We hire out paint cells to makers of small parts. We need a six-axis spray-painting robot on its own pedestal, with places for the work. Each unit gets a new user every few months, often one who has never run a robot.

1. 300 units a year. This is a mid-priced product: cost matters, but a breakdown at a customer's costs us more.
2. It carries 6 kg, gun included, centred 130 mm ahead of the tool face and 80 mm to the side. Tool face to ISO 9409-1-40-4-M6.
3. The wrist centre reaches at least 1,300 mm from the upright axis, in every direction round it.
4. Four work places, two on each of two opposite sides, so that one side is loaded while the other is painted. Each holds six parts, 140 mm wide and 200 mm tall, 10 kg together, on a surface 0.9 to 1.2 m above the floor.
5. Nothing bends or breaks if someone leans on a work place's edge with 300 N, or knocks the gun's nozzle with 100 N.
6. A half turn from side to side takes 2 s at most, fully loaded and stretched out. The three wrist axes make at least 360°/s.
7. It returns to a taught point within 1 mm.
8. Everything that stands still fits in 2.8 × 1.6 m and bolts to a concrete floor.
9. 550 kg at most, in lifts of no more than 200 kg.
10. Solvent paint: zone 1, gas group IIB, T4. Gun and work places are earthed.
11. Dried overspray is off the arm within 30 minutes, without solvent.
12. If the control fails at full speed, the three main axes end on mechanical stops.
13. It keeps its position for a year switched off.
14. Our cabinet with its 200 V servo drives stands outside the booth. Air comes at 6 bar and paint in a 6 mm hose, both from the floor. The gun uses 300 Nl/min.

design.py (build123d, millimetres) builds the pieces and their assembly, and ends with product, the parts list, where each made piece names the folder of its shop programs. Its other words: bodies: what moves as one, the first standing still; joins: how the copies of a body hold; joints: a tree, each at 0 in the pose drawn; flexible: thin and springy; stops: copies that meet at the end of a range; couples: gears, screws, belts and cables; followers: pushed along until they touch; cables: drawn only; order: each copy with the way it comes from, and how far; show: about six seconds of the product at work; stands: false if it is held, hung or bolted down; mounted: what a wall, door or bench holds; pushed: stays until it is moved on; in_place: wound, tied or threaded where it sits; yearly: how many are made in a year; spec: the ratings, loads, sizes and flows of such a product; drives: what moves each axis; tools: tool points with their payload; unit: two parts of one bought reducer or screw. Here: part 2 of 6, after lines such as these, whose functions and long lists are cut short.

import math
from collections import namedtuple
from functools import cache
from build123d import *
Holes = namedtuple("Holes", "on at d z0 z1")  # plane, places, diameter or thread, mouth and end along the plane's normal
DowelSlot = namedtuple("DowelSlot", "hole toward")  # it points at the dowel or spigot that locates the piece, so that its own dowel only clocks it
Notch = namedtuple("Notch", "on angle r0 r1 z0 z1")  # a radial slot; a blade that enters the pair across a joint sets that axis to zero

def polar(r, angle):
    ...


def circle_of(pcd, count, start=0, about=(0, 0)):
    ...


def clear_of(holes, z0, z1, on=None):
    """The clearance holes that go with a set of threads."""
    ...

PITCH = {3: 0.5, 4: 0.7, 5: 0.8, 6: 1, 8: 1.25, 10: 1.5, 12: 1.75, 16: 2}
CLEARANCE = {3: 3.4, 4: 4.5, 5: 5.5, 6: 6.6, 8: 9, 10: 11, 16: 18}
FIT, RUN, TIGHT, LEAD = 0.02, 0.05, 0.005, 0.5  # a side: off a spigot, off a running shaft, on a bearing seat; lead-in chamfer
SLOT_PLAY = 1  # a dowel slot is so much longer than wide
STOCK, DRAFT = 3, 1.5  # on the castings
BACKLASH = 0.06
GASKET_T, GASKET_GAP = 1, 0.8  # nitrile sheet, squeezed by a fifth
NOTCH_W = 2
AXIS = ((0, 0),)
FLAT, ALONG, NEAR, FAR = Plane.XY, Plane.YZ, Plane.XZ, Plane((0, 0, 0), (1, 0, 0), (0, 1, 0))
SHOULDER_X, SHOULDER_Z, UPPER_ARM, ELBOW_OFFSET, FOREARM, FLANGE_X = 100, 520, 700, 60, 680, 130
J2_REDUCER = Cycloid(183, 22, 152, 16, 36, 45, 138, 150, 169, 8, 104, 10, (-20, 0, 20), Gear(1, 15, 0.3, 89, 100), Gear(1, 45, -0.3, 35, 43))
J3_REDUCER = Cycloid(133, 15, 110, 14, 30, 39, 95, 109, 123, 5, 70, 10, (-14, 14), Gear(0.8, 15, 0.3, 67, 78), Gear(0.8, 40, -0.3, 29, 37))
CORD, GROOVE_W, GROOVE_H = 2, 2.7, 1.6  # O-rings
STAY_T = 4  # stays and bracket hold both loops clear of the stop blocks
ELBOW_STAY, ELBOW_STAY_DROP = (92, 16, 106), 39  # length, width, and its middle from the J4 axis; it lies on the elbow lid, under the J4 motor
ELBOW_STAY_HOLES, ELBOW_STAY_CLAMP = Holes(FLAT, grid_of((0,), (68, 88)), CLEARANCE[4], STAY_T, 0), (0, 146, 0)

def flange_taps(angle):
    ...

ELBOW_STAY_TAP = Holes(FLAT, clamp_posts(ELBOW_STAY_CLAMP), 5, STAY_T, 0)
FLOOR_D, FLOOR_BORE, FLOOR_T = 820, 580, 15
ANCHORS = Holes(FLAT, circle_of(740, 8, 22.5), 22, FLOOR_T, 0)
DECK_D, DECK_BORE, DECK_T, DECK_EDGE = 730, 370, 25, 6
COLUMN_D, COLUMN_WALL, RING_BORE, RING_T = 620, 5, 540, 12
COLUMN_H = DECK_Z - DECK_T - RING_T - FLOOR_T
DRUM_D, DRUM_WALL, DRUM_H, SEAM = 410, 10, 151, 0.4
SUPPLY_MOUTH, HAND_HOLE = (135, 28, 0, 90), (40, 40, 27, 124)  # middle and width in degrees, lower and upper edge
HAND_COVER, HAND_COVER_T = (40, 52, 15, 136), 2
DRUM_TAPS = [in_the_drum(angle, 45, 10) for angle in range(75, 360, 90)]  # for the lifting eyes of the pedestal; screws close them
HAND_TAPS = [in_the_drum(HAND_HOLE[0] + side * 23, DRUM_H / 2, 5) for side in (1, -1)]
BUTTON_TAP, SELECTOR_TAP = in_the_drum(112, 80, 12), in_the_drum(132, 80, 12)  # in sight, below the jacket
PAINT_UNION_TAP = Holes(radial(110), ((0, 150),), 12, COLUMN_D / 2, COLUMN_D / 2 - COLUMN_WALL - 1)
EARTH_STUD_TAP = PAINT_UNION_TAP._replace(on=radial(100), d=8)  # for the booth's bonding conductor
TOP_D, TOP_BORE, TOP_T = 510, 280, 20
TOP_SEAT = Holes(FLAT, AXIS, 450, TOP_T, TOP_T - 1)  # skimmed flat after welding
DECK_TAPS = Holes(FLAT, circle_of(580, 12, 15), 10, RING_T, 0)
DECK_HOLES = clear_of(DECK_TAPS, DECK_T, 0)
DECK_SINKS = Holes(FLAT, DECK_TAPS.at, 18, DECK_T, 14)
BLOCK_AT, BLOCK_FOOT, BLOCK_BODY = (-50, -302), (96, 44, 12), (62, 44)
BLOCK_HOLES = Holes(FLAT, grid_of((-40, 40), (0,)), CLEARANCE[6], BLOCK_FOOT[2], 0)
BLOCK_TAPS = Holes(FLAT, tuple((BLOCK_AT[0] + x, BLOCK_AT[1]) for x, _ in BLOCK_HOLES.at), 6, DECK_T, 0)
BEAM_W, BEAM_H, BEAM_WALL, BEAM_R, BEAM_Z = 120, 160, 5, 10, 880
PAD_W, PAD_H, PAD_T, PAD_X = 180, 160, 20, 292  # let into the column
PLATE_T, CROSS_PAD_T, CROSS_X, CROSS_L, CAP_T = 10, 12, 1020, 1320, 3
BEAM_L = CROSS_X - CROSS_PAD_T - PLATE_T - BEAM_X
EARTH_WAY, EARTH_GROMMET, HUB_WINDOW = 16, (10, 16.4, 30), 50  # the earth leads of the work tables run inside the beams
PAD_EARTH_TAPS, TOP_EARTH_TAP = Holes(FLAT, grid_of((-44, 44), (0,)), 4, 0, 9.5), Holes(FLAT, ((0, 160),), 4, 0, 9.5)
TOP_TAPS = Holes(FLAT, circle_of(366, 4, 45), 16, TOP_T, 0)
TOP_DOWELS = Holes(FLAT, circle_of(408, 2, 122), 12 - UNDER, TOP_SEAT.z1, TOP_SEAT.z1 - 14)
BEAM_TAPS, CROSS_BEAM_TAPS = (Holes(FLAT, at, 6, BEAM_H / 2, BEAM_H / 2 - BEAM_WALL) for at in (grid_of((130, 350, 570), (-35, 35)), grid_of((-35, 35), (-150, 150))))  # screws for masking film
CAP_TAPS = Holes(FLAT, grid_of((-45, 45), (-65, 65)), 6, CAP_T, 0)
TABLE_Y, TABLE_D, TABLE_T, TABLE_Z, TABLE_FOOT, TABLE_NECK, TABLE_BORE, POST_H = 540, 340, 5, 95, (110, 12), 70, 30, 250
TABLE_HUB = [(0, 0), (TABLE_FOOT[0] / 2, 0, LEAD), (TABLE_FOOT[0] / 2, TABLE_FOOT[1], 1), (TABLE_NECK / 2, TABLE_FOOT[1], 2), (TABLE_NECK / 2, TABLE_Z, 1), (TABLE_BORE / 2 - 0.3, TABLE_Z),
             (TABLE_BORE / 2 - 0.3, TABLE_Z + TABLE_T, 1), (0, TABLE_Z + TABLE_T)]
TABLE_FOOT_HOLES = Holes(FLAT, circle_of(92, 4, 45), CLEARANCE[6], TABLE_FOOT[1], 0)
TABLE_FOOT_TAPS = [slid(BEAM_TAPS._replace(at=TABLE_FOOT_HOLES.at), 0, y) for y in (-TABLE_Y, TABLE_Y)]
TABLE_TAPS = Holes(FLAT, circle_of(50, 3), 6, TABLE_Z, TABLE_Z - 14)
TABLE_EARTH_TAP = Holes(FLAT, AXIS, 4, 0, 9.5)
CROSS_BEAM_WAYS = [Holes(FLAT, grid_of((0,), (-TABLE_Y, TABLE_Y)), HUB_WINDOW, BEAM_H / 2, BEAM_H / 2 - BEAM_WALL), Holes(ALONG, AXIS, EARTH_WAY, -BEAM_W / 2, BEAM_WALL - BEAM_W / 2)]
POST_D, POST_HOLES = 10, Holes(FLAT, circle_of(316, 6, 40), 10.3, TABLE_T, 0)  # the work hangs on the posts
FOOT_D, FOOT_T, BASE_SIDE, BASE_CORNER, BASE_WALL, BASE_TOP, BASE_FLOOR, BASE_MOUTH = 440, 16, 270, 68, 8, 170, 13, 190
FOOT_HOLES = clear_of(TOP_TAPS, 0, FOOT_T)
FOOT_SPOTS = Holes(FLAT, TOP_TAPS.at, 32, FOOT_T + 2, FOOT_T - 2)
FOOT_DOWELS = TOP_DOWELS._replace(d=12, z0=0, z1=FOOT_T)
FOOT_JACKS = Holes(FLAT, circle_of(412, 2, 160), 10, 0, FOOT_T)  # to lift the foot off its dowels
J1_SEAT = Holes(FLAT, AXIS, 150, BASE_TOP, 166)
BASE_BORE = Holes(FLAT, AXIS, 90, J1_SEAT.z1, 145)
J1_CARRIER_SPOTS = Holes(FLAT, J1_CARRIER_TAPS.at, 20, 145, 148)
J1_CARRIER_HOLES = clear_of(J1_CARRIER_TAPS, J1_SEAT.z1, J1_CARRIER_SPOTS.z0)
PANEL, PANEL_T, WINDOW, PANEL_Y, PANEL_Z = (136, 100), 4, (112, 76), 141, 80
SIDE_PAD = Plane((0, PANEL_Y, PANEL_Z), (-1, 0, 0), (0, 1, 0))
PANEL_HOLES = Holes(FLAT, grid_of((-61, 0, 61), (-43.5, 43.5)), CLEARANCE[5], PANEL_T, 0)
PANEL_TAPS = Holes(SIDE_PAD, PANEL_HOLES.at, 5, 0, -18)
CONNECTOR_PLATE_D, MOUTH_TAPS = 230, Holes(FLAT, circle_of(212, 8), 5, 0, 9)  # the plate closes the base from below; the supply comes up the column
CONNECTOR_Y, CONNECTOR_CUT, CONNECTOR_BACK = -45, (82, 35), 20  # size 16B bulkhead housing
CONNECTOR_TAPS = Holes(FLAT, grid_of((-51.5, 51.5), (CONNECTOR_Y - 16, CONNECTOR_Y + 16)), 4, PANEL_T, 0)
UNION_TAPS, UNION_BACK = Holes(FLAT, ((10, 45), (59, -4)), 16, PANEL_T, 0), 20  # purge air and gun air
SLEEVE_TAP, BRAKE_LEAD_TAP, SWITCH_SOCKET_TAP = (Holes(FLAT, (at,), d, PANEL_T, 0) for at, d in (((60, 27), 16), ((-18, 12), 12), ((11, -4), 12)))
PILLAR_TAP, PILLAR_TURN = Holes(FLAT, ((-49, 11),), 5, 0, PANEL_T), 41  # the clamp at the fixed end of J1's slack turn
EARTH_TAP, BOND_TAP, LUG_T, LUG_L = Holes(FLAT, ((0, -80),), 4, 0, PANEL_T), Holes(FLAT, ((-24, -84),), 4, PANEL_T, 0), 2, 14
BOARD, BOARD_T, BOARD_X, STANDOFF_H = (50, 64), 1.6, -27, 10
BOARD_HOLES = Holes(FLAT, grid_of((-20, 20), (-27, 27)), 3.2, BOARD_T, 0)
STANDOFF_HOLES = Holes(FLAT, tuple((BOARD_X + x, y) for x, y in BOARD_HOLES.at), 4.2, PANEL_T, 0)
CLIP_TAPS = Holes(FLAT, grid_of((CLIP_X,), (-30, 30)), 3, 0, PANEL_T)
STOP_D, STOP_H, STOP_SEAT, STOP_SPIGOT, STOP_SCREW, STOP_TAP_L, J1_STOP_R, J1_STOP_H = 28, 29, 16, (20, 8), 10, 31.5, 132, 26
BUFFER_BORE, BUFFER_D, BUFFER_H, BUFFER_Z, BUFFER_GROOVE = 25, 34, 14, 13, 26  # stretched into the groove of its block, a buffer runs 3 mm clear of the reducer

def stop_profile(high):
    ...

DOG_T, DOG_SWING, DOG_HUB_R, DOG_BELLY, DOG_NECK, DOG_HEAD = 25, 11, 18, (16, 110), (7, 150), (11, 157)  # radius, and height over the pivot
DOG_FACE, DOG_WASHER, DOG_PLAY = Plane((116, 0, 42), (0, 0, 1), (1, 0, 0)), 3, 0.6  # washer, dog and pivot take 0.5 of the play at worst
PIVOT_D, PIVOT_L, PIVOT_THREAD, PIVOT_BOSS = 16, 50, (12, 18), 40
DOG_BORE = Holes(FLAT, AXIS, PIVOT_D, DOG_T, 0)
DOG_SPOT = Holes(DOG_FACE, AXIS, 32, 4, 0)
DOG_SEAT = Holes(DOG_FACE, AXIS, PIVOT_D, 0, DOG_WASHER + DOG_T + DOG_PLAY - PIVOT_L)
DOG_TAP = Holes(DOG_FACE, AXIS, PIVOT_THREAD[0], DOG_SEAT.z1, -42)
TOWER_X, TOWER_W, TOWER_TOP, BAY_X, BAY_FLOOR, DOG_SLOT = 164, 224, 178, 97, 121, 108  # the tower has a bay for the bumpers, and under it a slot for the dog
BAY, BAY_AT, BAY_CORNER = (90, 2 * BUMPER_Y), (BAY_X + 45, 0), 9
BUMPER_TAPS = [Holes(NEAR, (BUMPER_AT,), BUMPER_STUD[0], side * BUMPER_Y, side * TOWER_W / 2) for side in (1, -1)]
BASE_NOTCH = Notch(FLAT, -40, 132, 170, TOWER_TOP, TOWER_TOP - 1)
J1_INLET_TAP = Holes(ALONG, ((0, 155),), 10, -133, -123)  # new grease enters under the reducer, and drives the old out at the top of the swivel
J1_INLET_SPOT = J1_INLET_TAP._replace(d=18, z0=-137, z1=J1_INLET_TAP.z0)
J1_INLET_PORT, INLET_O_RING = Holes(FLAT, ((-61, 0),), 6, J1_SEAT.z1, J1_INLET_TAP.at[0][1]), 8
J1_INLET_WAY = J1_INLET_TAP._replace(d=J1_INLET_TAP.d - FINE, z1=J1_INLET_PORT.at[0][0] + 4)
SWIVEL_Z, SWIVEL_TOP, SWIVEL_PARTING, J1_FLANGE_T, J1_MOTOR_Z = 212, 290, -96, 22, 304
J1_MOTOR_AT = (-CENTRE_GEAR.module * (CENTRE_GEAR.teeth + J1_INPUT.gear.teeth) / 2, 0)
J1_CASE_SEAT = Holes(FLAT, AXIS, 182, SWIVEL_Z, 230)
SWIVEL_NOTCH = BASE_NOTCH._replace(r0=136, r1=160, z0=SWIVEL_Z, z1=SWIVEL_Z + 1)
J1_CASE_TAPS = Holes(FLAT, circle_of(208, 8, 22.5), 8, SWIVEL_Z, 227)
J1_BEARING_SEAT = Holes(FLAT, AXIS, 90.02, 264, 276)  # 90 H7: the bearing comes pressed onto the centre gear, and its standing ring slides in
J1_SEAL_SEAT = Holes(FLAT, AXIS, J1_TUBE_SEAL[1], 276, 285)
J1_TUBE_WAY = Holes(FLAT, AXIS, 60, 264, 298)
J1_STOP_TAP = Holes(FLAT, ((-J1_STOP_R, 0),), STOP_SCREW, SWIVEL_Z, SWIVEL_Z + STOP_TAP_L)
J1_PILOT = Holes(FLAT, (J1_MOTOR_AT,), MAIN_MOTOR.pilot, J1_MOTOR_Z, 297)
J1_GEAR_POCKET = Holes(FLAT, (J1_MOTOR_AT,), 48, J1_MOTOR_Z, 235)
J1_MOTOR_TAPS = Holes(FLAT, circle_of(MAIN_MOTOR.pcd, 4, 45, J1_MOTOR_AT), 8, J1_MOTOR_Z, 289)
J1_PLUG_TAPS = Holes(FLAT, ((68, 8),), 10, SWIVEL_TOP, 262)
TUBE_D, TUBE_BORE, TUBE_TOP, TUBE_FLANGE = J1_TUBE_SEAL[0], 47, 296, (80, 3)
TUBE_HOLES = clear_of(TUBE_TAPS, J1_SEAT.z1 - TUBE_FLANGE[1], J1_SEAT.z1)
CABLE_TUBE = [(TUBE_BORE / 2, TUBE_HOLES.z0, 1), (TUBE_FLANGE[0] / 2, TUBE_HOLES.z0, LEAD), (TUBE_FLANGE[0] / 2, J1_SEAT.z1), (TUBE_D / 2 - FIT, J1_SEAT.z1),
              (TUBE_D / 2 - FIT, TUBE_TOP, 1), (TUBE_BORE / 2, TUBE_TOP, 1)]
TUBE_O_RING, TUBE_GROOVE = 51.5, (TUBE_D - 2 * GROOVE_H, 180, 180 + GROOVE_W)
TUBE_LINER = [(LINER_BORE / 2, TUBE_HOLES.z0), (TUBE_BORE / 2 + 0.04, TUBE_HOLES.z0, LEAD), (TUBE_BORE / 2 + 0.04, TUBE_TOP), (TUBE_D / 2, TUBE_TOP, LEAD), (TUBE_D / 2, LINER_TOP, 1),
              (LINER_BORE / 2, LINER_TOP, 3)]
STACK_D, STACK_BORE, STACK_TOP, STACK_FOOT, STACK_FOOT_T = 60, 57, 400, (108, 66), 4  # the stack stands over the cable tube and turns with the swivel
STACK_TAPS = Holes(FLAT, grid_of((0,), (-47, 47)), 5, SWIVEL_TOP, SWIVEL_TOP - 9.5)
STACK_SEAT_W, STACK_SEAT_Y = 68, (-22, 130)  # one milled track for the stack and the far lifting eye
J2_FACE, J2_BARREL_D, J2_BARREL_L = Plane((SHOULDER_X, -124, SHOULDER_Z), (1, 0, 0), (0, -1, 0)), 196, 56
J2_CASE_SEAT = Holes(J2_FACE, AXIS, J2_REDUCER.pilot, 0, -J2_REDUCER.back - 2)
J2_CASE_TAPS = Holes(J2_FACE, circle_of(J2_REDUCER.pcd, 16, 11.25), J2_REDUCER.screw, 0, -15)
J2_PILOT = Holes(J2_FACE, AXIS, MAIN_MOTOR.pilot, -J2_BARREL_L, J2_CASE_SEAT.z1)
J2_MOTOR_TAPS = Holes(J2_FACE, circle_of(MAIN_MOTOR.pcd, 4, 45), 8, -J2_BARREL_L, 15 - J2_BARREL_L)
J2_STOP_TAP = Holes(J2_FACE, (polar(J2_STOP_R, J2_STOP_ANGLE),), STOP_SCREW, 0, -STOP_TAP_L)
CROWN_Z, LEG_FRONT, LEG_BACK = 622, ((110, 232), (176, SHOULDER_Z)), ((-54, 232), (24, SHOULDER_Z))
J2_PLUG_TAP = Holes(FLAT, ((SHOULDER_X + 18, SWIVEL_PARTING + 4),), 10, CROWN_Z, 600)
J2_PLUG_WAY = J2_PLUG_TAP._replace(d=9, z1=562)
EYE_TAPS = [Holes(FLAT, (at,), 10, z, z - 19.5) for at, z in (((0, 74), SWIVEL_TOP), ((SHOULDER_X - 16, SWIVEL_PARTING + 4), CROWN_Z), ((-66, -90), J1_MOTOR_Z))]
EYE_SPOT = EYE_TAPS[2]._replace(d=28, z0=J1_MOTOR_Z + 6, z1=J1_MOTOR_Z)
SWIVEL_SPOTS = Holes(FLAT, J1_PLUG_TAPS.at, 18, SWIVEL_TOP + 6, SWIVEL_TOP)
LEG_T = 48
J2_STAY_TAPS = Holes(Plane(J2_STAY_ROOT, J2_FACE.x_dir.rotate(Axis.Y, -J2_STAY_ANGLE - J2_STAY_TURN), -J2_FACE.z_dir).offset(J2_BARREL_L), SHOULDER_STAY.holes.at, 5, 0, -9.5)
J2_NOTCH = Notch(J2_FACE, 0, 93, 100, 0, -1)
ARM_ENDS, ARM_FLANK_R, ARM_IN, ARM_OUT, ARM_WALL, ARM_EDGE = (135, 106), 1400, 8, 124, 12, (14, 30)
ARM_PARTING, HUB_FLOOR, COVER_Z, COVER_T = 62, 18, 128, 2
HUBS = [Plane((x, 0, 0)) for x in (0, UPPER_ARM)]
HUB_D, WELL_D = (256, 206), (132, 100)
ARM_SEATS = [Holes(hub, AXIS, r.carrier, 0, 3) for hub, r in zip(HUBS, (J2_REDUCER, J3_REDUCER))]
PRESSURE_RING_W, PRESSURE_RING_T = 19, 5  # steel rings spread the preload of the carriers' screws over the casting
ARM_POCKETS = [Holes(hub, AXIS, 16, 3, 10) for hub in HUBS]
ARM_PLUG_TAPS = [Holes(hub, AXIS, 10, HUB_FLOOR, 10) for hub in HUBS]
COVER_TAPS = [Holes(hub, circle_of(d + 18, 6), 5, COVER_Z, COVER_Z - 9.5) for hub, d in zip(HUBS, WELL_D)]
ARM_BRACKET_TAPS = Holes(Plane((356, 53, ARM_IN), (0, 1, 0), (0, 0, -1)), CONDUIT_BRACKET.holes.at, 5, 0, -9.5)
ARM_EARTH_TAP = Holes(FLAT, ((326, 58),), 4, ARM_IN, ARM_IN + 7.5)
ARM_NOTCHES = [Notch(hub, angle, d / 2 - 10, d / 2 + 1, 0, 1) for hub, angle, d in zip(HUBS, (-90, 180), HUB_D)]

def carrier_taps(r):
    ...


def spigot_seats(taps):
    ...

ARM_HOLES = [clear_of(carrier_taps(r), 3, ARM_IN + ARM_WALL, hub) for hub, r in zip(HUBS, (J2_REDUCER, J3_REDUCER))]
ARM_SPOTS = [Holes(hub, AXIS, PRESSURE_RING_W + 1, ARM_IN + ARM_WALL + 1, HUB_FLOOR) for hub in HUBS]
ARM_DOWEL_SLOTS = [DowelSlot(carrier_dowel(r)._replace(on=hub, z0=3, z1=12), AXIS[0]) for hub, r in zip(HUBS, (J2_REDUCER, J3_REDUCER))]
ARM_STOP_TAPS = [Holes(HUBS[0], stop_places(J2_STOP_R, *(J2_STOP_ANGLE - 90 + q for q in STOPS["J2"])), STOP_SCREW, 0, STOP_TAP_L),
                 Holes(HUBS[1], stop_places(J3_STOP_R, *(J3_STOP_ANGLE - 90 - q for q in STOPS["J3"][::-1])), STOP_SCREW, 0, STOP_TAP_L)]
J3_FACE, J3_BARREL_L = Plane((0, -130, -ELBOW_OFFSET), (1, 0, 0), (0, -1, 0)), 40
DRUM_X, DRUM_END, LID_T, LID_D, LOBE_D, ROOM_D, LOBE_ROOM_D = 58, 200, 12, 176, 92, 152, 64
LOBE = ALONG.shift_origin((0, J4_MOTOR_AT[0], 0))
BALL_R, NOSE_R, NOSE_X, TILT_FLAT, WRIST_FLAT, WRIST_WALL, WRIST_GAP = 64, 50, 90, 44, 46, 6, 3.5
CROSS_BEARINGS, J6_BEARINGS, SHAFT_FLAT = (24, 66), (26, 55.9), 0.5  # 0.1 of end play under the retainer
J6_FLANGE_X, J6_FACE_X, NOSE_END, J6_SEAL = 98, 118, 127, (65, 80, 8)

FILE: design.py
NOSE_RING = [(39.5, NOSE_X, LEAD), (52, NOSE_X, 1), (52, NOSE_END, 1.5), (J6_SEAL[1] / 2, NOSE_END, LEAD), (J6_SEAL[1] / 2, NOSE_END - J6_SEAL[2]), (35, NOSE_END - J6_SEAL[2]), (35, 104), (39.5, 104)]
NOSE_GROOVES, NOSE_GROOVE_R = ((96, 104), (111, 117)), 48.5
J6_OUTPUT_TAPS = Holes(FLAT, circle_of(55, 8, 22.5), 3, J6_FACE_X, 111)
FLANGE_HOLES = clear_of(J6_OUTPUT_TAPS, FLANGE_X, J6_FACE_X)
FLANGE_SINKS = Holes(FLAT, J6_OUTPUT_TAPS.at, 6, FLANGE_X, 124)
TOOL_TAPS = Holes(FLAT, circle_of(40, 4, 45), 6, FLANGE_X, J6_FACE_X)  # ISO 9409-1-40-4-M6
TOOL_DOWEL, TOOL_RECESS = Holes(FLAT, ((0, 20),), 6, FLANGE_X, 122), 25
TOOL_FLANGE = [(6, 116), (10 - FIT, 116, LEAD), (10 - FIT, J6_FACE_X), (J6_SEAL[0] / 2, J6_FACE_X), (J6_SEAL[0] / 2, FLANGE_X, 1), (TOOL_RECESS / 2, FLANGE_X, LEAD), (TOOL_RECESS / 2, 124), (6, 124)]
WRIST_PLUG_TAP = Holes(NEAR, ((14, -22),), 6, 56, 20)
WRIST_PLUG_SPOT = Holes(NEAR, WRIST_PLUG_TAP.at, 12, 62, 55)
WRIST_OUTLET_TAP = Holes(FAR, ((50, 0),), 6, TILT_FLAT - 3, 15)  # old grease leaves from between the J6 bearings
WRIST_OUTLET_SPOT = Holes(FAR, WRIST_OUTLET_TAP.at, 12, TILT_FLAT, WRIST_OUTLET_TAP.z0)
OUTPUT_DOWEL = Holes(FLAT, ((-27.5, 0),), 3, J6_FACE_X, J6_FACE_X - 5)
FLANGE_DOWEL_SLOT = DowelSlot(OUTPUT_DOWEL._replace(z1=J6_FACE_X + 5.5), AXIS[0])  # blind: it shuts in an h8 dowel, which is pushed in by hand
NOSE_NOTCH, FLANGE_NOTCH = Notch(FLAT, 0, 44, 53, NOSE_END, NOSE_END - 1), Notch(FLAT, 0, 30, 34, FLANGE_X, FLANGE_X - 1)

# ---------------------------------------------------------------- tool, about the wrist centre
ADAPTER_D, ADAPTER_END, TONGUE_END, TONGUE_T = 60, 182, 216, 12
ADAPTER = [(0, 126), (TOOL_RECESS / 2 - FIT, 126, LEAD), (TOOL_RECESS / 2 - FIT, FLANGE_X), (ADAPTER_D / 2, FLANGE_X, LEAD), (ADAPTER_D / 2, ADAPTER_END, 1), (23, ADAPTER_END), (23, TONGUE_END, 1), (0, TONGUE_END)]
ADAPTER_HOLES = clear_of(TOOL_TAPS, FLANGE_X, 147)
ADAPTER_SINKS = Holes(FLAT, TOOL_TAPS.at, 11, ADAPTER_END, 146)
ADAPTER_DOWEL = TOOL_DOWEL._replace(z1=139)
TOOL_CLAMP_TAP = Holes(ALONG, ((0, 170),), 5, 29, 19.5)  # J6 winds the hoses onto the adapter, between this clamp and the nose ring; on the far side
TOOL_CLAMP_SPOT = Holes(ALONG, TOOL_CLAMP_TAP.at, 12, ADAPTER_D / 2, TOOL_CLAMP_TAP.z0)
BRACKET_X, BRACKET_W, BRACKET_T = (184, 362), 46, 10
BRACKET_ROOT, BRACKET_TIP, GUN_SCREWS = ((195, 9), (207, -7)), ((336, -2), (353, -2)), ((386, 30), (371, 14))
TONGUE_TAPS = Holes(ALONG, tuple((y, x) for x, y in BRACKET_ROOT), 6, -TONGUE_T / 2, TONGUE_T / 2)
BRACKET_HOLES = Holes(FLAT, BRACKET_ROOT + BRACKET_TIP, CLEARANCE[6], BRACKET_T, 0)
REGULATOR_T, REGULATOR_TAPS = 22, Holes(FLAT, ((228, 4), (250, 4)), 4, 0, BRACKET_T)
HOLDER = [(326, -16), (372, -16), (386, -10), (416, 36), (388, 50), (344, 28), (326, 16)]
HOLDER_TAPS = Holes(FLAT, BRACKET_TIP, 6, TONGUE_T, 0)
HOLDER_HOLES = Holes(FLAT, GUN_SCREWS, CLEARANCE[6], TONGUE_T, 0)
GUN_AXIS = Plane((416, 0, 32), (0, 1, 0), (polar(1, -57)[0], 0, polar(1, -57)[1]))
GUN_PORT, FITTING_TAP = (10, 14), Holes(FLAT, ((231, 6),), 10, 62, 54)
AIR_PORT_X, AIR_PORTS = 374, ((24, -9), (36, 11), (30, 1))  # atomising, fan and trigger air
REGULATOR_EARTH, GUN_EARTH = Holes(FAR, ((239, -18),), 4, 16, 8), Holes(GUN_AXIS, ((32, 4),), 4, 0, 10)
GUN_TAPS = Holes(NEAR, GUN_SCREWS, 6, -TONGUE_T / 2, -18)

# ---------------------------------------------------------------- jacket
Bag = namedtuple("Bag", "rows domes folds")
CLOTH = 1
# Rows: station, x0, x1, y0, y1, fullness of the near and of the far side. Domes: how deep each end closes.
# Folds: station and angle of one end, of the other end, height.
SWIVEL_BAG = Bag(
    ((36, -202, 202, -202, 202, 2, 2), (56, -208, 210, -208, 208, 2, 2), (105, -244, 256, -240, 248, 2.2, 2.2), (190, -270, 270, -224, 252, 2.5, 2.3),
     (262, -270, 270, -158, 256, 4, 2.4), (330, -268, 270, -133, 256, 6, 2.5), (390, -262, 274, -146, 254, 5, 2.6), (560, -240, 268, -168, 240, 4.5, 2.6),
     (715, -200, 292, -220, 230, 4, 2.6)), (0, 170),
    ((75, 288, 155, 330, 11), (155, 330, 275, 358, 10), (200, 245, 250, 300, -9), (150, 270, 235, 322, -10), (85, 330, 175, 380, 9), (265, 328, 350, 375, 8),
     (365, 335, 465, 375, 8), (400, 328, 530, 326, -8), (170, 252, 75, 280, 9), (580, 335, 490, 368, -8), (190, 350, 260, 390, -7), (90, 200, 230, 235, 9),
     (90, 40, 260, 85, 10), (100, 100, 280, 140, 10), (110, 150, 300, 190, -9), (370, 40, 560, 75, 9), (380, 100, 580, 125, -9), (380, 150, 560, 190, 9)))
ARM_BAG = Bag(
    ((-212, -214, 172, -412, -100, 3, 3), (0, -220, 170, -412, -100, 3, 3), (150, -202, 160, -394, -100, 3, 3), (280, -182, 142, -370, -100, 3, 3),
     (420, -178, 140, -346, -100, 3, 3), (560, -186, 148, -330, -100, 3, 3), (700, -180, 172, -320, -100, 3, 3), (872, -150, 186, -314, -100, 3, 3)), (180, 150),
    ((465, 215, 555, 300, 11), (555, 300, 610, 350, -9), (385, 225, 395, 290, -9), (395, 290, 410, 355, -9), (190, 225, 280, 295, -10), (280, 295, 250, 350, -9),
     (50, 295, 145, 355, 10), (0, 298, 70, 355, -10), (-50, 292, -20, 355, 9), (115, 280, 180, 325, -8), (615, 295, 820, 270, 8), (660, 312, 820, 312, -7),
     (480, 310, 545, 355, 8), (305, 320, 370, 355, 8), (835, 330, 725, 358, 6), (-70, 250, 110, 255, 8), (40, 175, 160, 215, -9), (300, 170, 340, 225, 8), (600, 170, 700, 225, -8)))
FOREARM_BAG = Bag(
    ((-200, -112, 200, -175, 185, 3, 3.5), (0, -110, 205, -170, 175, 3, 3.5), (130, -104, 196, -164, 165, 2.8, 3.2), (255, -86, 186, -143, 145, 2.3, 2.4),
     (380, -92, 174, -116, 135, 2.1, 2.2), (490, -108, 154, -105, 135, 2, 2), (540, -108, 138, -101, 134, 2, 2), (584, -98, 104, -96, 120, 2, 2)), (70, 0),
    ((285, 282, 405, 265, 9), (405, 265, 530, 255, 7), (285, 297, 385, 340, -10), (385, 297, 485, 335, 8), (440, 288, 535, 330, 7), (275, 245, 470, 232, 6),
     (95, 335, 230, 345, -8), (215, 205, 345, 215, 5), (230, 60, 400, 30, -9), (260, 110, 460, 70, 9), (380, 140, 520, 110, 8), (-60, 60, 120, 30, -9)))
HEM_Z, WAIST_Z, INNER_Y, ARM_BACK_Y, CUFF = 52, 330, -134, -169, 570
ELBOW_VENT = [(60, -150), (88, -164), (244, -72), (232, -22), (134, 22), (104, 0)]  # the opening at the elbow, about the J4 axis
CORD_D = 3  # draw cords in the hems of the gussets
BRACKET_SLIT = (48, 104), (-8, 0)  # round the conduit bracket and the earth lug: size, and place from its flange
HOOD_WAY = Holes(Plane((-115, 179, 641), z_dir=(-0.4, 0.6, 0.7)), AXIS, 80, 20, -20)  # for the conduit at J2
SLEEVE_WAY = Holes(Plane((112, 159, -3), z_dir=(0.35, 0.9, 0.1)), AXIS, 90, 20, -20)  # and for that at J3


# ================================================================ features
def broken(profile):
    """The corners (r, z) of a profile; a third number chamfers that corner."""
    out = []
    for before, p, after in zip(profile[-1:] + profile[:-1], profile, profile[1:] + profile[:1]):
        here = Vector(p[:2])
        out += [tuple(here + (Vector(q[:2]) - here).normalized() * p[2])[:2] for q in (before, after)] if len(p) > 2 else [p]
    return out


def section_plane(on):
    return Plane(on.origin, on.x_dir, -on.y_dir)


def spin(profile, on=FLAT, mode=Mode.ADD):
    """Revolves a profile (r, z) about the plane's normal."""
    with BuildSketch(section_plane(on)) as section:
        Polygon(*broken(profile), align=None)
    revolve(section.sketch, Axis(on.origin, on.z_dir), mode=mode)


def band(bore, d, z0, z1, on=FLAT, mode=Mode.ADD):
    spin([(bore / 2, z0), (d / 2, z0), (d / 2, z1), (bore / 2, z1)], on, mode)


def boss(d, z0, z1, on=FLAT, at=AXIS, taper=0, mode=Mode.ADD):
    with BuildSketch(on.offset(z0)) as rounds:
        with Locations(*at):
            Circle(d / 2)
    extrude(rounds.sketch, abs(z1 - z0), on.z_dir * math.copysign(1, z1 - z0), taper=taper, mode=mode)


def block(size, z0, z1, on=FLAT, at=AXIS, r=0, taper=0, mode=Mode.ADD):
    with BuildSketch(on.offset(z0)) as outline:
        with Locations(*at):
            RectangleRounded(*size, r) if r else Rectangle(*size)
    extrude(outline.sketch, abs(z1 - z0), on.z_dir * math.copysign(1, z1 - z0), taper=taper, mode=mode)


def drilled(*sets):
    for h in sets:
        boss(h.d, h.z0, h.z1, h.on, h.at, mode=Mode.SUBTRACT)


def bored(*sets):
    """Seats with a lead-in at the mouth."""
    for h in sets:
        lead = math.copysign(LEAD, h.z1 - h.z0)
        for place in h.at:
            spin([(0, h.z0), (h.d / 2 + LEAD, h.z0), (h.d / 2, h.z0 + lead), (h.d / 2, h.z1), (0, h.z1)], h.on.shift_origin(h.on.from_local_coords(place)), Mode.SUBTRACT)


def tap_drill(h):
    """The core hole of a blind thread, which runs on past it."""
    return h._replace(d=round(h.d - PITCH[h.d] + 0.01, 1), z1=h.z1 + math.copysign(2 * PITCH[h.d], h.z1 - h.z0))


def tapped(*sets):
    for h in sets:
        drilled(h, tap_drill(h))


def ream_drill(h):
    """The hole that is drilled before the reamer, and runs on past it."""
    return h._replace(d=round(h.d - 0.2, 1), z1=h.z1 + math.copysign(1, h.z1 - h.z0))


def reamed(*sets):
    for h in sets:
        drilled(h, ream_drill(h))


def slot_outline(s):
    (x, y), (u, v) = s.hole.at[0], s.toward
    with BuildSketch() as outline, Locations((x, y)):
        SlotOverall(s.hole.d + SLOT_PLAY, s.hole.d, math.degrees(math.atan2(v - y, u - x)))
    return outline.sketch


def slotted(*slots):
    for s in slots:
        h = s.hole
        extrude(h.on.offset(h.z0) * slot_outline(s), h.z1 - h.z0, h.on.z_dir, mode=Mode.SUBTRACT)


def groove(bore, z, way, on=FLAT):
    """An O-ring's groove in a face."""
    band(bore, bore + 2 * GROOVE_W, z, z + way * GROOVE_H, on, Mode.SUBTRACT)


def notch_ends(n):
    return [polar(r, n.angle) for r in (n.r1, n.r0)]


def notched(*notches):
    for n in notches:
        with BuildSketch(n.on.offset(n.z0)) as slot, Locations(polar((n.r0 + n.r1) / 2, n.angle)):
            SlotCenterToCenter(n.r1 - n.r0, NOTCH_W, n.angle)
        extrude(slot.sketch, n.z1 - n.z0, n.on.z_dir, mode=Mode.SUBTRACT)


def tip_radius(g):
    return g.module * (g.teeth / 2 + 1 + g.shift)


def teeth(g, bore=0):
    """A wheel with involute teeth of 20 degrees, one of them on +x."""
    alpha, pitch_r = math.radians(20), g.module * g.teeth / 2
    base, tip = pitch_r * math.cos(alpha), tip_radius(g)
    root = tip - 2.25 * g.module
    involute = lambda a: math.tan(a) - a
    half = lambda r: math.degrees((math.pi / 2 + 2 * g.shift * math.tan(alpha) - BACKLASH / g.module) / g.teeth + involute(alpha) - involute(math.acos(min(1, base / r))))
    flank = [max(base, root), (max(base, root) + tip) / 2, tip]
    edges = []
    for k in range(g.teeth):
        a = 360 * k / g.teeth
        for side in (-1, 1):
            edges.append(Edge.make_three_point_arc(*(polar(r, a + side * half(r)) for r in flank)))
            if root < base:
                edges.append(Edge.make_line(*(polar(r, a + side * half(r)) for r in (root, base))))
        edges.append(Edge.make_three_point_arc(*(polar(tip, a + side * half(tip)) for side in (-1, 0, 1))))
        edges.append(Edge.make_line(polar(root, a + half(root)), polar(root, a + 360 / g.teeth - half(root))))
    with BuildSketch(FLAT.offset(g.z0)) as wheel:
        add(Face(Wire(edges)))
        if bore:
            Circle(bore / 2, mode=Mode.SUBTRACT)
    extrude(wheel.sketch, g.z1 - g.z0, (0, 0, 1))


def key_floor(shaft, key):
    """DIN 6885: how far the keyseat's floor lies from the axis."""
    return shaft / 2 - {2: 1.2, 5: 3, 6: 3.5}[key.w]


def keyseat(shaft, key):
    with BuildSketch(ALONG.offset(key_floor(shaft, key))) as seat:
        with Locations((0, key.z)):
            SlotOverall(key.length, key.w, rotation=90)
    extrude(seat.sketch, key.w, mode=Mode.SUBTRACT)


def keyway_top(shaft, key):
    return key_floor(shaft, key) + key.w + 0.3


def keyway(shaft, key, z0, z1):
    top = keyway_top(shaft, key)
    block((top, key.w), z0, z1, at=((top / 2, 0),), mode=Mode.SUBTRACT)


def flat_on(r, z, length=6):
    """A flat for a set screw, on +x."""
    block((4, 2 * r), z - length / 2, z + length / 2, at=((r - SHAFT_FLAT + 2, 0),), mode=Mode.SUBTRACT)


def draft_ends(on, z0, z1, parting=0):
    """Cuts both ends of a casting back from the parting, which lies at that y of the plane."""
    lean = 300 * math.tan(math.radians(1.1))
    with BuildSketch(Plane(on.origin, on.y_dir, on.x_dir)) as roof:
        Polygon((parting, z0), (parting + 300, z0 + lean), (parting + 300, z1 - lean), (parting, z1), (parting - 300, z1 - lean), (parting - 300, z0 + lean), align=None)
    extrude(roof.sketch, 400, both=True, mode=Mode.INTERSECT)


def slab(outline, on, z0, z1, parting):
    """A cast plate that stands across the parting."""
    with BuildPart() as plate:
        extrude(on.offset(z0 - 1) * outline, z1 - z0 + 2, on.z_dir)
        draft_ends(on, z0, z1, parting)
    return plate.part


def roots(casting, z):
    """The edges at which something rises from the casting's level face at z."""
    return [e for f in casting.faces().filter_by(Plane.XY).filter_by_position(Axis.Z, z - 0.01, z + 0.01) for w in f.inner_wires() for e in w.edges()]


def rounded(*corners):
    """A polygon; a third number rounds that corner."""
    with BuildSketch() as outline:
        Polygon(*(c[:2] for c in corners), align=None)
        for c in corners:
            if len(c) > 2:
                fillet(outline.vertices().sort_by_distance((*c[:2], 0))[0], c[2])
    return outline.sketch


def two_rounds(r0, r1, x1):
    """The outline round two circles, at the origin and at x1."""
    a = math.degrees(math.acos((r0 - r1) / x1))
    with BuildSketch() as outline:
        with BuildLine():
            first = ThreePointArc(polar(r0, a), (-r0, 0), polar(r0, -a))
            second = ThreePointArc(Vector(x1, 0) + polar(r1, -a), (x1 + r1, 0), Vector(x1, 0) + polar(r1, a))
            Line(first @ 1, second @ 0)
            Line(second @ 1, first @ 0)
        make_face()
    return outline.sketch


# ================================================================ pedestal
def make_floor_plate():
    with BuildPart() as plate:
        band(FLOOR_BORE, FLOOR_D, 0, FLOOR_T)
        drilled(ANCHORS)
    return plate.part


def rolled(d, wall, high):
    """A rolled shell with its seam on +y."""
    band(d - 2 * wall, d, 0, high)
    block((SEAM, 4 * wall), 0, high, at=((0, d / 2),), mode=Mode.SUBTRACT)


def sector(middle, wide, z0, z1, mode=Mode.SUBTRACT):
    with BuildSketch(FLAT.offset(z0)) as wedge:
        Polygon((0, 0), polar(COLUMN_D, middle - wide / 2), polar(COLUMN_D, middle + wide / 2), align=None)
    extrude(wedge.sketch, z1 - z0, mode=mode)


def column_openings():
    """The notches of the beam pads, and the mouth at the foot."""
    wide = 2 * math.degrees(math.asin(PAD_W / (COLUMN_D - 2 * COLUMN_WALL)))
    return [(angle, wide, BEAM_Z - PAD_H / 2 - FLOOR_T, COLUMN_H) for angle in (0, 180)] + [SUPPLY_MOUTH]


def make_column():
    with BuildPart() as column:
        rolled(COLUMN_D, COLUMN_WALL, COLUMN_H)
        for opening in column_openings():
            sector(*opening)
        drilled(PAINT_UNION_TAP, EARTH_STUD_TAP)
    return column.part


def make_column_ring():
    with BuildPart() as ring:
        band(RING_BORE, COLUMN_D, 0, RING_T)
        drilled(DECK_TAPS)
    return ring.part


def make_deck():
    with BuildPart() as deck:
        band(DECK_BORE, DECK_D, 0, DECK_T)
        fillet(deck.edges().filter_by(GeomType.CIRCLE).group_by(Axis.Z)[-1].sort_by(SortBy.RADIUS)[-1], DECK_EDGE)
        drilled(DECK_HOLES)
        bored(DECK_SINKS)
        tapped(BLOCK_TAPS)
    return deck.part


def make_drum():
    with BuildPart() as drum:
        rolled(DRUM_D, DRUM_WALL, DRUM_H)
        sector(*HAND_HOLE)
        drilled(*DRUM_TAPS, *HAND_TAPS, BUTTON_TAP, SELECTOR_TAP)
    return drum.part


def make_hand_cover():  # the main connector is reached behind it
    with BuildPart() as cover:
        band(DRUM_D, DRUM_D + 2 * HAND_COVER_T, 0, DRUM_H)
        sector(*HAND_COVER, Mode.INTERSECT)
        drilled(*(clear_of(h, h.z0 + HAND_COVER_T, h.z1) for h in HAND_TAPS))
    return cover.part


def make_top_flange():
    with BuildPart() as flange:
        band(TOP_BORE, TOP_D, 0, TOP_T)
        drilled(TOP_SEAT, TOP_TAPS, TOP_DOWELS)
        tapped(TOP_EARTH_TAP)
    return flange.part


def make_deck_block():
    with BuildPart() as stop:
        block(BLOCK_FOOT[:2], 0, BLOCK_FOOT[2])
        block((BLOCK_BODY[0], BLOCK_FOOT[1]), 0, BLOCK_BODY[1])
        drilled(BLOCK_HOLES)
    return stop.part


def make_beam_plate(holes, *earth_taps):
    with BuildPart() as plate:
        block((PAD_W, PAD_H), 0, holes.z0, r=2)
        drilled(holes, holes._replace(at=AXIS, d=EARTH_WAY))
        tapped(*earth_taps)
    return plate.part


def box_section(on, z0, z1):
    block((BEAM_W, BEAM_H), z0, z1, on, r=BEAM_R)
    block((BEAM_W - 2 * BEAM_WALL, BEAM_H - 2 * BEAM_WALL), z0, z1, on, r=BEAM_R - BEAM_WALL, mode=Mode.SUBTRACT)


def make_beam():
    with BuildPart() as beam:
        box_section(ALONG, 0, BEAM_L)
        drilled(BEAM_TAPS)
    return beam.part


def make_cross_beam():
    with BuildPart() as beam:
        box_section(NEAR, -CROSS_L / 2, CROSS_L / 2)
        drilled(CROSS_BEAM_TAPS, *TABLE_FOOT_TAPS, *CROSS_BEAM_WAYS)
    return beam.part


def make_beam_cap():
    with BuildPart() as cap:
        block((BEAM_W - 4, BEAM_H - 4), 0, CAP_T, r=BEAM_R - 2)
        drilled(CAP_TAPS)
    return cap.part


@cache
def make_table_hub():
    with BuildPart() as hub:
        spin(TABLE_HUB)
        drilled(TABLE_FOOT_HOLES)
        tapped(TABLE_TAPS, TABLE_EARTH_TAP)
    return hub.part


@cache
def make_work_table():
    with BuildPart() as table:
        band(TABLE_BORE, TABLE_D, 0, TABLE_T)
        drilled(POST_HOLES, clear_of(TABLE_TAPS, TABLE_T, 0))
    return table.part


@cache
def make_table_post():
    with BuildPart() as post:
        boss(POST_D, 0, POST_H)
    return post.part


# ================================================================ base
# The patterns of all castings get 3 mm fillets in their inside corners; only the larger blends are drawn
def dog_niche(wall=0):
    """The bay of the bumpers and the slot of the dog, as cast; with a wall."""
    for wide, floor in ((BAY[1] - 2 * STOCK, BAY_FLOOR - STOCK), (DOG_SLOT, FOOT_T + 5)):
        block((BAY[0] + 2 * wall, wide + 2 * wall), TOWER_TOP + STOCK, floor - wall, at=((BAY_AT[0] + STOCK, 0),), r=BAY_CORNER + wall, taper=DRAFT, mode=Mode.SUBTRACT)


@cache
def base_blank():
    with BuildPart() as blank:
        block((BASE_SIDE, BASE_SIDE), -STOCK, BASE_TOP - 6, r=BASE_CORNER, taper=DRAFT)
        fillet(blank.edges().group_by(Axis.Z)[-1], 24)
        boss(190, BASE_TOP - 10, BASE_TOP + STOCK, taper=20)  # seat of the reducer
        fillet(roots(blank, BASE_TOP - 6), 4)
        block((PANEL[0] + 14, 40), 0, 134, at=((0, PANEL_Y - 14),), r=6, taper=DRAFT)  # pad of the battery panel
        block((56, 28), 0, BASE_TOP - 3, at=((-111, 0),), r=8, taper=DRAFT)  # pad of the grease inlet
        block((TOWER_X - BAY_X, TOWER_W), 0, TOWER_TOP + STOCK, at=(((TOWER_X + BAY_X) / 2, 0),), r=8, taper=DRAFT)
        dog_niche()
        block((30, PIVOT_BOSS), 0, DOG_FACE.origin.Z + PIVOT_BOSS / 2, at=((DOG_FACE.origin.X - 12.5, 0),), r=3, taper=DRAFT)
        boss(FOOT_D, -STOCK, FOOT_T, taper=DRAFT)
        fillet(roots(blank, FOOT_T), 4)
    return blank.part


@cache
def base_core():
    with BuildPart() as core:
        side = BASE_SIDE - 2 * BASE_WALL
        block((side, side), -STOCK, BASE_TOP - 17, r=BASE_CORNER - BASE_WALL, taper=DRAFT)
        fillet(core.edges().group_by(Axis.Z)[-1], 16)
        block((80, TOWER_W - 2 * BASE_WALL), -STOCK, BAY_FLOOR - STOCK - BASE_WALL, at=((TOWER_X - BASE_WALL - 40, 0),), r=6, taper=DRAFT)
        dog_niche(BASE_WALL)
        bay_wall = [size + 2 * BASE_WALL for size in BAY]  # counted from the milled faces of the bay
        block(bay_wall, TOWER_TOP, BAY_FLOOR - STOCK - BASE_WALL, at=(BAY_AT,), r=BAY_CORNER + BASE_WALL, taper=DRAFT, mode=Mode.SUBTRACT)
        boss(PIVOT_BOSS, 0, DOG_TAP.z1 + 1, DOG_FACE, mode=Mode.SUBTRACT)
        boss(20, J1_INLET_TAP.z0, J1_INLET_WAY.z1 - 20, ALONG, J1_INLET_TAP.at, mode=Mode.SUBTRACT)  # rib of the grease way
        boss(176, BASE_TOP - 16, J1_CARRIER_SPOTS.z0 + 1, taper=45, mode=Mode.SUBTRACT)
        split(bisect_by=FLAT.offset(BASE_FLOOR))
        boss(BASE_MOUTH, -STOCK, BASE_FLOOR)
        boss(BASE_MOUTH, -STOCK, -60, taper=5)  # print
    return core.part


def make_base():
    with BuildPart() as base:
        add(base_blank())
        add(base_core(), mode=Mode.SUBTRACT)
        split(bisect_by=FLAT)
        boss(200, BASE_TOP, BASE_TOP + STOCK, mode=Mode.SUBTRACT)
        split(bisect_by=FLAT.offset(TOWER_TOP), keep=Keep.BOTTOM)
        block(BAY, TOWER_TOP, BAY_FLOOR, at=(BAY_AT,), r=BAY_CORNER, mode=Mode.SUBTRACT)
        block((PANEL[0] + 30, PANEL[1] + 16), 0, 10, SIDE_PAD, at=((0, 4),), mode=Mode.SUBTRACT)
        block(WINDOW, 0, -20, SIDE_PAD, r=9, mode=Mode.SUBTRACT)
        bored(J1_SEAT)
        drilled(BASE_BORE, FOOT_HOLES, FOOT_SPOTS, FOOT_DOWELS, FOOT_JACKS, J1_CARRIER_HOLES, J1_CARRIER_SPOTS, PANEL_TAPS)
        drilled(DOG_SPOT, DOG_TAP, *BUMPER_TAPS, J1_INLET_SPOT, J1_INLET_TAP, J1_INLET_WAY, J1_INLET_PORT)
        bored(DOG_SEAT)
        tapped(MOUTH_TAPS)
        notched(BASE_NOTCH)
    return base.part


def make_connector_plate():
    with BuildPart() as plate:
        boss(CONNECTOR_PLATE_D, 0, PANEL_T)
        block(CONNECTOR_CUT, 0, PANEL_T, at=((0, CONNECTOR_Y),), r=2, mode=Mode.SUBTRACT)
        drilled(clear_of(MOUTH_TAPS, PANEL_T, 0), CONNECTOR_TAPS, UNION_TAPS, SLEEVE_TAP, BRAKE_LEAD_TAP, SWITCH_SOCKET_TAP, PILLAR_TAP, EARTH_TAP, BOND_TAP)
    return plate.part


def make_base_gasket():
    with BuildPart() as gasket:
        band(BASE_MOUTH + 2, CONNECTOR_PLATE_D, 0, GASKET_T)
        drilled(clear_of(MOUTH_TAPS, GASKET_T, 0))
    return gasket.part


def make_panel_gasket():
    with BuildPart() as gasket:
        block(PANEL, 0, GASKET_T, r=5)
        block(WINDOW, 0, GASKET_T, r=9, mode=Mode.SUBTRACT)
        drilled(PANEL_HOLES)
    return gasket.part


def make_battery_panel():
    with BuildPart() as panel:
        block(PANEL, 0, PANEL_T, r=5)
        drilled(PANEL_HOLES, STANDOFF_HOLES, CLIP_TAPS)
    return panel.part

def make_backup_board():
    with BuildPart() as board:
        block(BOARD, 0, BOARD_T)
        drilled(BOARD_HOLES)
    return board.part


def make_stop_dog():
    with BuildPart() as dog:
        with BuildSketch() as outline:
            add(two_rounds(DOG_HUB_R, *DOG_BELLY))
            add(Pos(DOG_BELLY[1], 0) * two_rounds(DOG_BELLY[0], DOG_NECK[0], DOG_NECK[1] - DOG_BELLY[1]))
            with Locations((DOG_HEAD[1], 0)):
                Circle(DOG_HEAD[0])
            fillet(outline.vertices().filter_by_position(Axis.X, DOG_HEAD[1] - DOG_HEAD[0], DOG_HEAD[1]), 5)
        extrude(amount=DOG_T)
        drilled(DOG_BORE)
    return dog.part


def make_j1_stop_block():
    with BuildPart() as stop:
        spin(stop_profile(J1_STOP_H))
    return stop.part


def make_stop_block():
    with BuildPart() as stop:
        spin(stop_profile(STOP_H))
        band(BUFFER_GROOVE, STOP_D + 1, BUFFER_Z, BUFFER_Z + BUFFER_H, mode=Mode.SUBTRACT)
    return stop.part


def make_cable_tube():
    with BuildPart() as tube:
        spin(CABLE_TUBE)
        band(TUBE_GROOVE[0], TUBE_D + 1, *TUBE_GROOVE[1:], mode=Mode.SUBTRACT)
        drilled(TUBE_HOLES)
    return tube.part


def make_tube_liner():
    with BuildPart() as liner:
        spin(TUBE_LINER)
    return liner.part


def make_stack_foot():
    with BuildPart() as foot:
        with BuildSketch():
            SlotOverall(*STACK_FOOT, rotation=90)
            Circle(STACK_BORE / 2, mode=Mode.SUBTRACT)
        extrude(amount=STACK_FOOT_T)
        drilled(clear_of(STACK_TAPS, STACK_FOOT_T, 0))
    return foot.part


def make_stack_gasket():
    with BuildPart() as gasket:
        with BuildSketch():
            SlotOverall(*STACK_FOOT, rotation=90)
            Circle(STACK_D / 2, mode=Mode.SUBTRACT)
        extrude(amount=GASKET_T)
        drilled(clear_of(STACK_TAPS, GASKET_T, 0))
    return gasket.part


def make_stack_tube():
    with BuildPart() as tube:
        band(STACK_BORE, STACK_D, SWIVEL_TOP + STACK_FOOT_T, STACK_TOP)
    return tube.part


def make_angle_bracket(angle):
    with BuildPart() as bracket:
        section = rounded((-angle.foot, 0), (0, 0, 2 * STAY_T), (0, angle.high), (-STAY_T, angle.high), (-STAY_T, STAY_T, STAY_T), (-angle.foot, STAY_T))
        extrude(NEAR * section, angle.wide / 2, both=True)
        drilled(angle.holes, flange_taps(angle))
    return bracket.part


def make_elbow_stay():
    with BuildPart() as stay:
        with BuildSketch(), Locations((0, ELBOW_STAY[2])):
            SlotOverall(*ELBOW_STAY[:2], rotation=90)
        extrude(amount=STAY_T)
        drilled(ELBOW_STAY_HOLES, ELBOW_STAY_TAP)
    return stay.part


# ================================================================ swivel
def tier(x0, x1, y1, r0, r1, near):
    """The plan of one step of the swivel's cap: widest at the parting, rounded at the far side."""
    lean = (y1 - SWIVEL_PARTING) * math.tan(math.radians(DRAFT))
    return rounded((x0 - lean, SWIVEL_PARTING), (x0, near, 8), (x1, near, 8), (x1 + lean, SWIVEL_PARTING), (x1, y1, r1), (x0, y1, r0))


@cache
def swivel_blank():
    with BuildPart() as blank:
        for plan, z0, z1 in ((tier(-114, 114, 116, 113, 113, -118), SWIVEL_Z - 6, 240), (tier(-95, 95, 96, 94, 94, -112), 225, 278), (tier(-52, 90, 54, 50, 45, -110), 260, SWIVEL_TOP + 5),
                             (tier(-152, -45, 42, 34, 20, -114), SWIVEL_Z - 5, 296), (tier(-166, -32, 67, 14, 14, -111), 270, J1_MOTOR_Z + 5.5), (tier(-16, 16, 90, 15, 15, -108), 262, SWIVEL_TOP + 5)):
            add(slab(plan, FLAT, z0, z1, SWIVEL_PARTING))
        middle = NEAR.offset(-SWIVEL_PARTING)
        leg = rounded(*LEG_FRONT, (SHOULDER_X + 36, CROWN_Z + STOCK, 6), (SHOULDER_X - 36, CROWN_Z + STOCK, 6), *LEG_BACK[::-1])
        extrude(middle * leg, LEG_T / 2, both=True, taper=DRAFT)
        pocket = rounded((0, 314, 14), (114, 314, 14), (134, 400, 14), (20, 388, 14))
        for side in (1, -1):
            extrude(middle.offset(25 * side) * pocket, 19, -side * middle.z_dir, taper=8, mode=Mode.SUBTRACT)
            fillet(blank.faces(Select.LAST).filter_by(Plane.XZ).sort_by_distance((60, SWIVEL_PARTING, 355))[0].edges(), 6)
            boss(J2_BARREL_D, -J2_BARREL_L / 2, -J2_BARREL_L / 2 + side * (J2_BARREL_L / 2 + STOCK), J2_FACE, taper=DRAFT)
        boss(STOP_D + 10, -J2_BARREL_L / 2, STOCK - 1, J2_FACE, J2_STOP_TAP.at, taper=DRAFT)
    return blank.part


@cache
def swivel_cores():
    with BuildPart() as gear_room:
        spin([(0, SWIVEL_Z - 10), (87, SWIVEL_Z - 10), (85, 264, 3), (0, 264)])
        add(slab(rounded((-94, SWIVEL_PARTING), (94, SWIVEL_PARTING), (88, 89, 87), (-88, 89, 87)), FLAT, SWIVEL_Z - 45, SWIVEL_Z - 2, SWIVEL_PARTING))  # print
    with BuildPart() as barrel_room:
        spin([(0, 30), (70, 30), (72, -14), (51, -14), (52, -J2_BARREL_L / 2), (50, -J2_BARREL_L - 30), (0, -J2_BARREL_L - 30)], J2_FACE)
    with BuildPart() as pocket:  # under the seat of the J1 motor
        for y in (50, 150):
            block((52, 46), -SWIVEL_PARTING, y, NEAR, ((-111, 258),), r=10, taper=2)
    return gear_room.part, barrel_room.part, pocket.part


def make_swivel():
    with BuildPart() as swivel:
        add(swivel_blank())
        add(swivel_cores(), mode=Mode.SUBTRACT)
        split(bisect_by=FLAT.offset(SWIVEL_Z))
        split(bisect_by=FLAT.offset(CROWN_Z), keep=Keep.BOTTOM)
        split(bisect_by=J2_FACE, keep=Keep.BOTTOM)
        boss(J2_BARREL_D + 10, -J2_BARREL_L, -J2_BARREL_L - 10, J2_FACE, mode=Mode.SUBTRACT)
        block((160, 140), J1_MOTOR_Z, J1_MOTOR_Z + 10, at=((J1_MOTOR_AT[0], 4),), mode=Mode.SUBTRACT)
        with BuildSketch(FLAT.offset(SWIVEL_TOP)), Locations((0, sum(STACK_SEAT_Y) / 2)):
            SlotCenterToCenter(STACK_SEAT_Y[1] - STACK_SEAT_Y[0], STACK_SEAT_W, 90)
        extrude(amount=20, mode=Mode.SUBTRACT)
        drilled(J1_TUBE_WAY, J1_GEAR_POCKET, SWIVEL_SPOTS, EYE_SPOT, J1_PLUG_TAPS, J2_PLUG_WAY, J2_PLUG_TAP)
        bored(J1_CASE_SEAT, J1_BEARING_SEAT, J1_SEAL_SEAT, J1_PILOT, J2_CASE_SEAT, J2_PILOT, spigot_seats(J1_STOP_TAP), spigot_seats(J2_STOP_TAP))
        tapped(J1_CASE_TAPS, J1_STOP_TAP, J1_MOTOR_TAPS, J2_CASE_TAPS, J2_MOTOR_TAPS, J2_STOP_TAP, J2_STAY_TAPS, STACK_TAPS, *EYE_TAPS)
        notched(SWIVEL_NOTCH, J2_NOTCH)
    return swivel.part


def input_gear_profile(g, top=None):
    """From the motor's flange: the hub's floor bears on the end of the shaft."""
    m, top = g.motor, top or tip_radius(g.gear)
    mouth, way = m.pilot_h + 3, CLEARANCE[m.tap] / 2
    neck = [(g.hub / 2, m.shaft_l + 7, 2), (tip_radius(g.gear), m.shaft_l + 7), (tip_radius(g.gear), m.shaft_l + 8), (g.neck / 2, m.shaft_l + 8)] if g.neck < g.hub else []
    return [(m.shaft / 2, mouth, LEAD), (g.hub / 2, mouth, LEAD), *neck, (g.neck / 2, g.gear.z0), (top, g.gear.z0), (top, g.gear.z1), (way, g.gear.z1), (way, m.shaft_l), (m.shaft / 2, m.shaft_l)]


def keyway_relief(g):
    """The cross hole that the keyway runs out in."""
    key = g.motor.key
    return Holes(ALONG, ((0, key.z + key.length / 2 + 1),), 8, g.hub / 2, 6)


def make_input_gear(g):
    with BuildPart() as gear:
        spin(input_gear_profile(g, g.neck / 2 + 0.1))
        teeth(g.gear, g.neck - 1)
        keyway(g.motor.shaft, g.motor.key, 0, keyway_relief(g).at[0][1])
        drilled(keyway_relief(g))
    return gear.part


# ================================================================ upper arm
def arm_outline(inset, z):
    """Two round ends, joined by hollow flanks."""
    a, b = (r + ARM_FLANK_R for r in ARM_ENDS)
    r0, r1 = (r - inset for r in ARM_ENDS)
    x = (UPPER_ARM ** 2 + a * a - b * b) / (2 * UPPER_ARM)
    centre, elbow = Vector(x, math.sqrt(a * a - x * x)), Vector(UPPER_ARM, 0)
    upper = [centre * (r0 / a), centre - Vector(0, ARM_FLANK_R + inset), elbow + (centre - elbow) * (r1 / b)]
    lower = [(p.X, -p.Y) for p in upper]
    with BuildSketch(FLAT.offset(z)) as outline:
        with BuildLine():
            ThreePointArc(*lower)
            ThreePointArc(lower[2], (UPPER_ARM + r1, 0), upper[2])
            ThreePointArc(*upper[::-1])
            ThreePointArc(upper[0], (-r0, 0), lower[0])
        make_face()
    return outline.sketch


def arm_body(inset):
    """The waisted body, or with an inset the room in it."""
    with BuildPart() as body:
        loft([arm_outline(inset + 2, ARM_IN + inset), arm_outline(inset, ARM_PARTING), arm_outline(inset + 4, ARM_OUT - inset)], ruled=True)
        fillet(body.edges().group_by(Axis.Z)[-1], ARM_EDGE[1] - inset)
        fillet(body.edges().group_by(Axis.Z)[0], ARM_EDGE[0])
    return body.part


@cache
def upper_arm_blank():
    with BuildPart() as blank:
        add(arm_body(0))
        for hub, d, well in zip(HUBS, HUB_D, WELL_D):
            spin([(0, -STOCK), (d / 2 - 0.15, -STOCK), (d / 2 + 0.5, 24), (0, 24)], hub)
            boss(well + 42, ARM_OUT - 8, COVER_Z + STOCK, hub, taper=10)
        fillet(roots(blank, ARM_OUT), 2.5)
    return blank.part


@cache
def upper_arm_core():
    with BuildPart() as core:
        add(arm_body(ARM_WALL))
        for hub, well in zip(HUBS, WELL_D):
            boss(well, ARM_OUT - ARM_WALL - 5, COVER_Z + 40, hub, taper=2)
        for h in ARM_STOP_TAPS:
            boss(STOP_D + 6, ARM_IN, h.z1 + 8, h.on, h.at, taper=5, mode=Mode.SUBTRACT)
    return core.part


def make_upper_arm():
    with BuildPart() as arm:
        add(upper_arm_blank())
        add(upper_arm_core(), mode=Mode.SUBTRACT)
        split(bisect_by=FLAT)
        split(bisect_by=FLAT.offset(COVER_Z), keep=Keep.BOTTOM)
        bored(*ARM_SEATS, *map(spigot_seats, ARM_STOP_TAPS))
        drilled(*ARM_POCKETS, *ARM_PLUG_TAPS, *ARM_HOLES, *ARM_SPOTS)
        for h, r in zip(ARM_SPOTS, (J2_REDUCER, J3_REDUCER)):
            band(r.out_pcd - h.d, r.out_pcd + h.d, h.z1, h.z0, h.on, Mode.SUBTRACT)  # seat of the pressure ring
        notched(*ARM_NOTCHES)
        slotted(*ARM_DOWEL_SLOTS)
        tapped(*COVER_TAPS, *ARM_STOP_TAPS, ARM_BRACKET_TAPS, ARM_EARTH_TAP)
    return arm.part


def make_pressure_ring(r):
    with BuildPart() as ring:
        band(r.out_pcd - PRESSURE_RING_W, r.out_pcd + PRESSURE_RING_W, 0, PRESSURE_RING_T)
        drilled(clear_of(carrier_taps(r), PRESSURE_RING_T, 0))
    return ring.part


def make_hub_cover(k):
    with BuildPart() as cover:
        boss(WELL_D[k] + 34, 0, COVER_T)
        drilled(clear_of(COVER_TAPS[k], COVER_T, 0, FLAT))
    return cover.part


# ================================================================ elbow and forearm
@cache
def elbow_blank():
    with BuildPart() as blank:
        spin([(0, DRUM_X - 5), (LID_D / 2 + 1, DRUM_X - 5), (LID_D / 2 + 1, 104), (78, 135), (78, 165), (84, 176), (84, DRUM_END + 5), (0, DRUM_END + 5)], ALONG)
        spin([(0, DRUM_X - 5), (LOBE_D / 2, DRUM_X - 5), (LOBE_D / 2, 78), (36, 105), (0, 111)], LOBE)
        draft_ends(ALONG, DRUM_X - 4, DRUM_END + 4)
        barrel = rounded((-79, ELBOW_OFFSET), (-75, -76, 74), (75, -76, 74), (79, ELBOW_OFFSET), (22, 102, 20), (-22, 102, 20))
        add(slab(barrel, J3_FACE, -J3_BARREL_L - 4, 4.5, ELBOW_OFFSET))
        cheek = rounded((40, ELBOW_OFFSET), (44, -50), (100, -64, 40), (194, 0, 20), (197, ELBOW_OFFSET), (180, 92, 12), (44, 84))
        add(slab(cheek, J3_FACE, -37, -19, ELBOW_OFFSET))
        web = rounded((66, ELBOW_OFFSET), (68, 36, 6), (188, 36, 6), (190, ELBOW_OFFSET), (176, 80, 6), (68, 80, 6))
        add(slab(web, J3_FACE, -62, -30, ELBOW_OFFSET))
    return blank.part


@cache
def elbow_cores():
    with BuildPart() as gear_room:
        spin([(0, 38), (ROOM_D / 2, 40), (ROOM_D / 2, 100), (69, 132), (69, 164), (59, 172), (59, 232), (0, 234)], ALONG)
        spin([(0, 41), (LOBE_ROOM_D / 2, 42), (LOBE_ROOM_D / 2, 76), (26, 97), (0, 98)], LOBE)
    with BuildPart() as barrel_room:
        spin([(0, 6), (52, 6), (51, -13), (32, -13), (31, -J3_BARREL_L - 6), (0, -J3_BARREL_L - 6)], J3_FACE)
        for r, z0, z1 in ((53, 2, 24), (33, -J3_BARREL_L - 22, -J3_BARREL_L - 2)):  # prints
            add(slab(rounded((-r - 3, ELBOW_OFFSET), (-r, -r, r - 1), (r, -r, r - 1), (r + 3, ELBOW_OFFSET)), J3_FACE, z0, z1, ELBOW_OFFSET))
    return gear_room.part, barrel_room.part
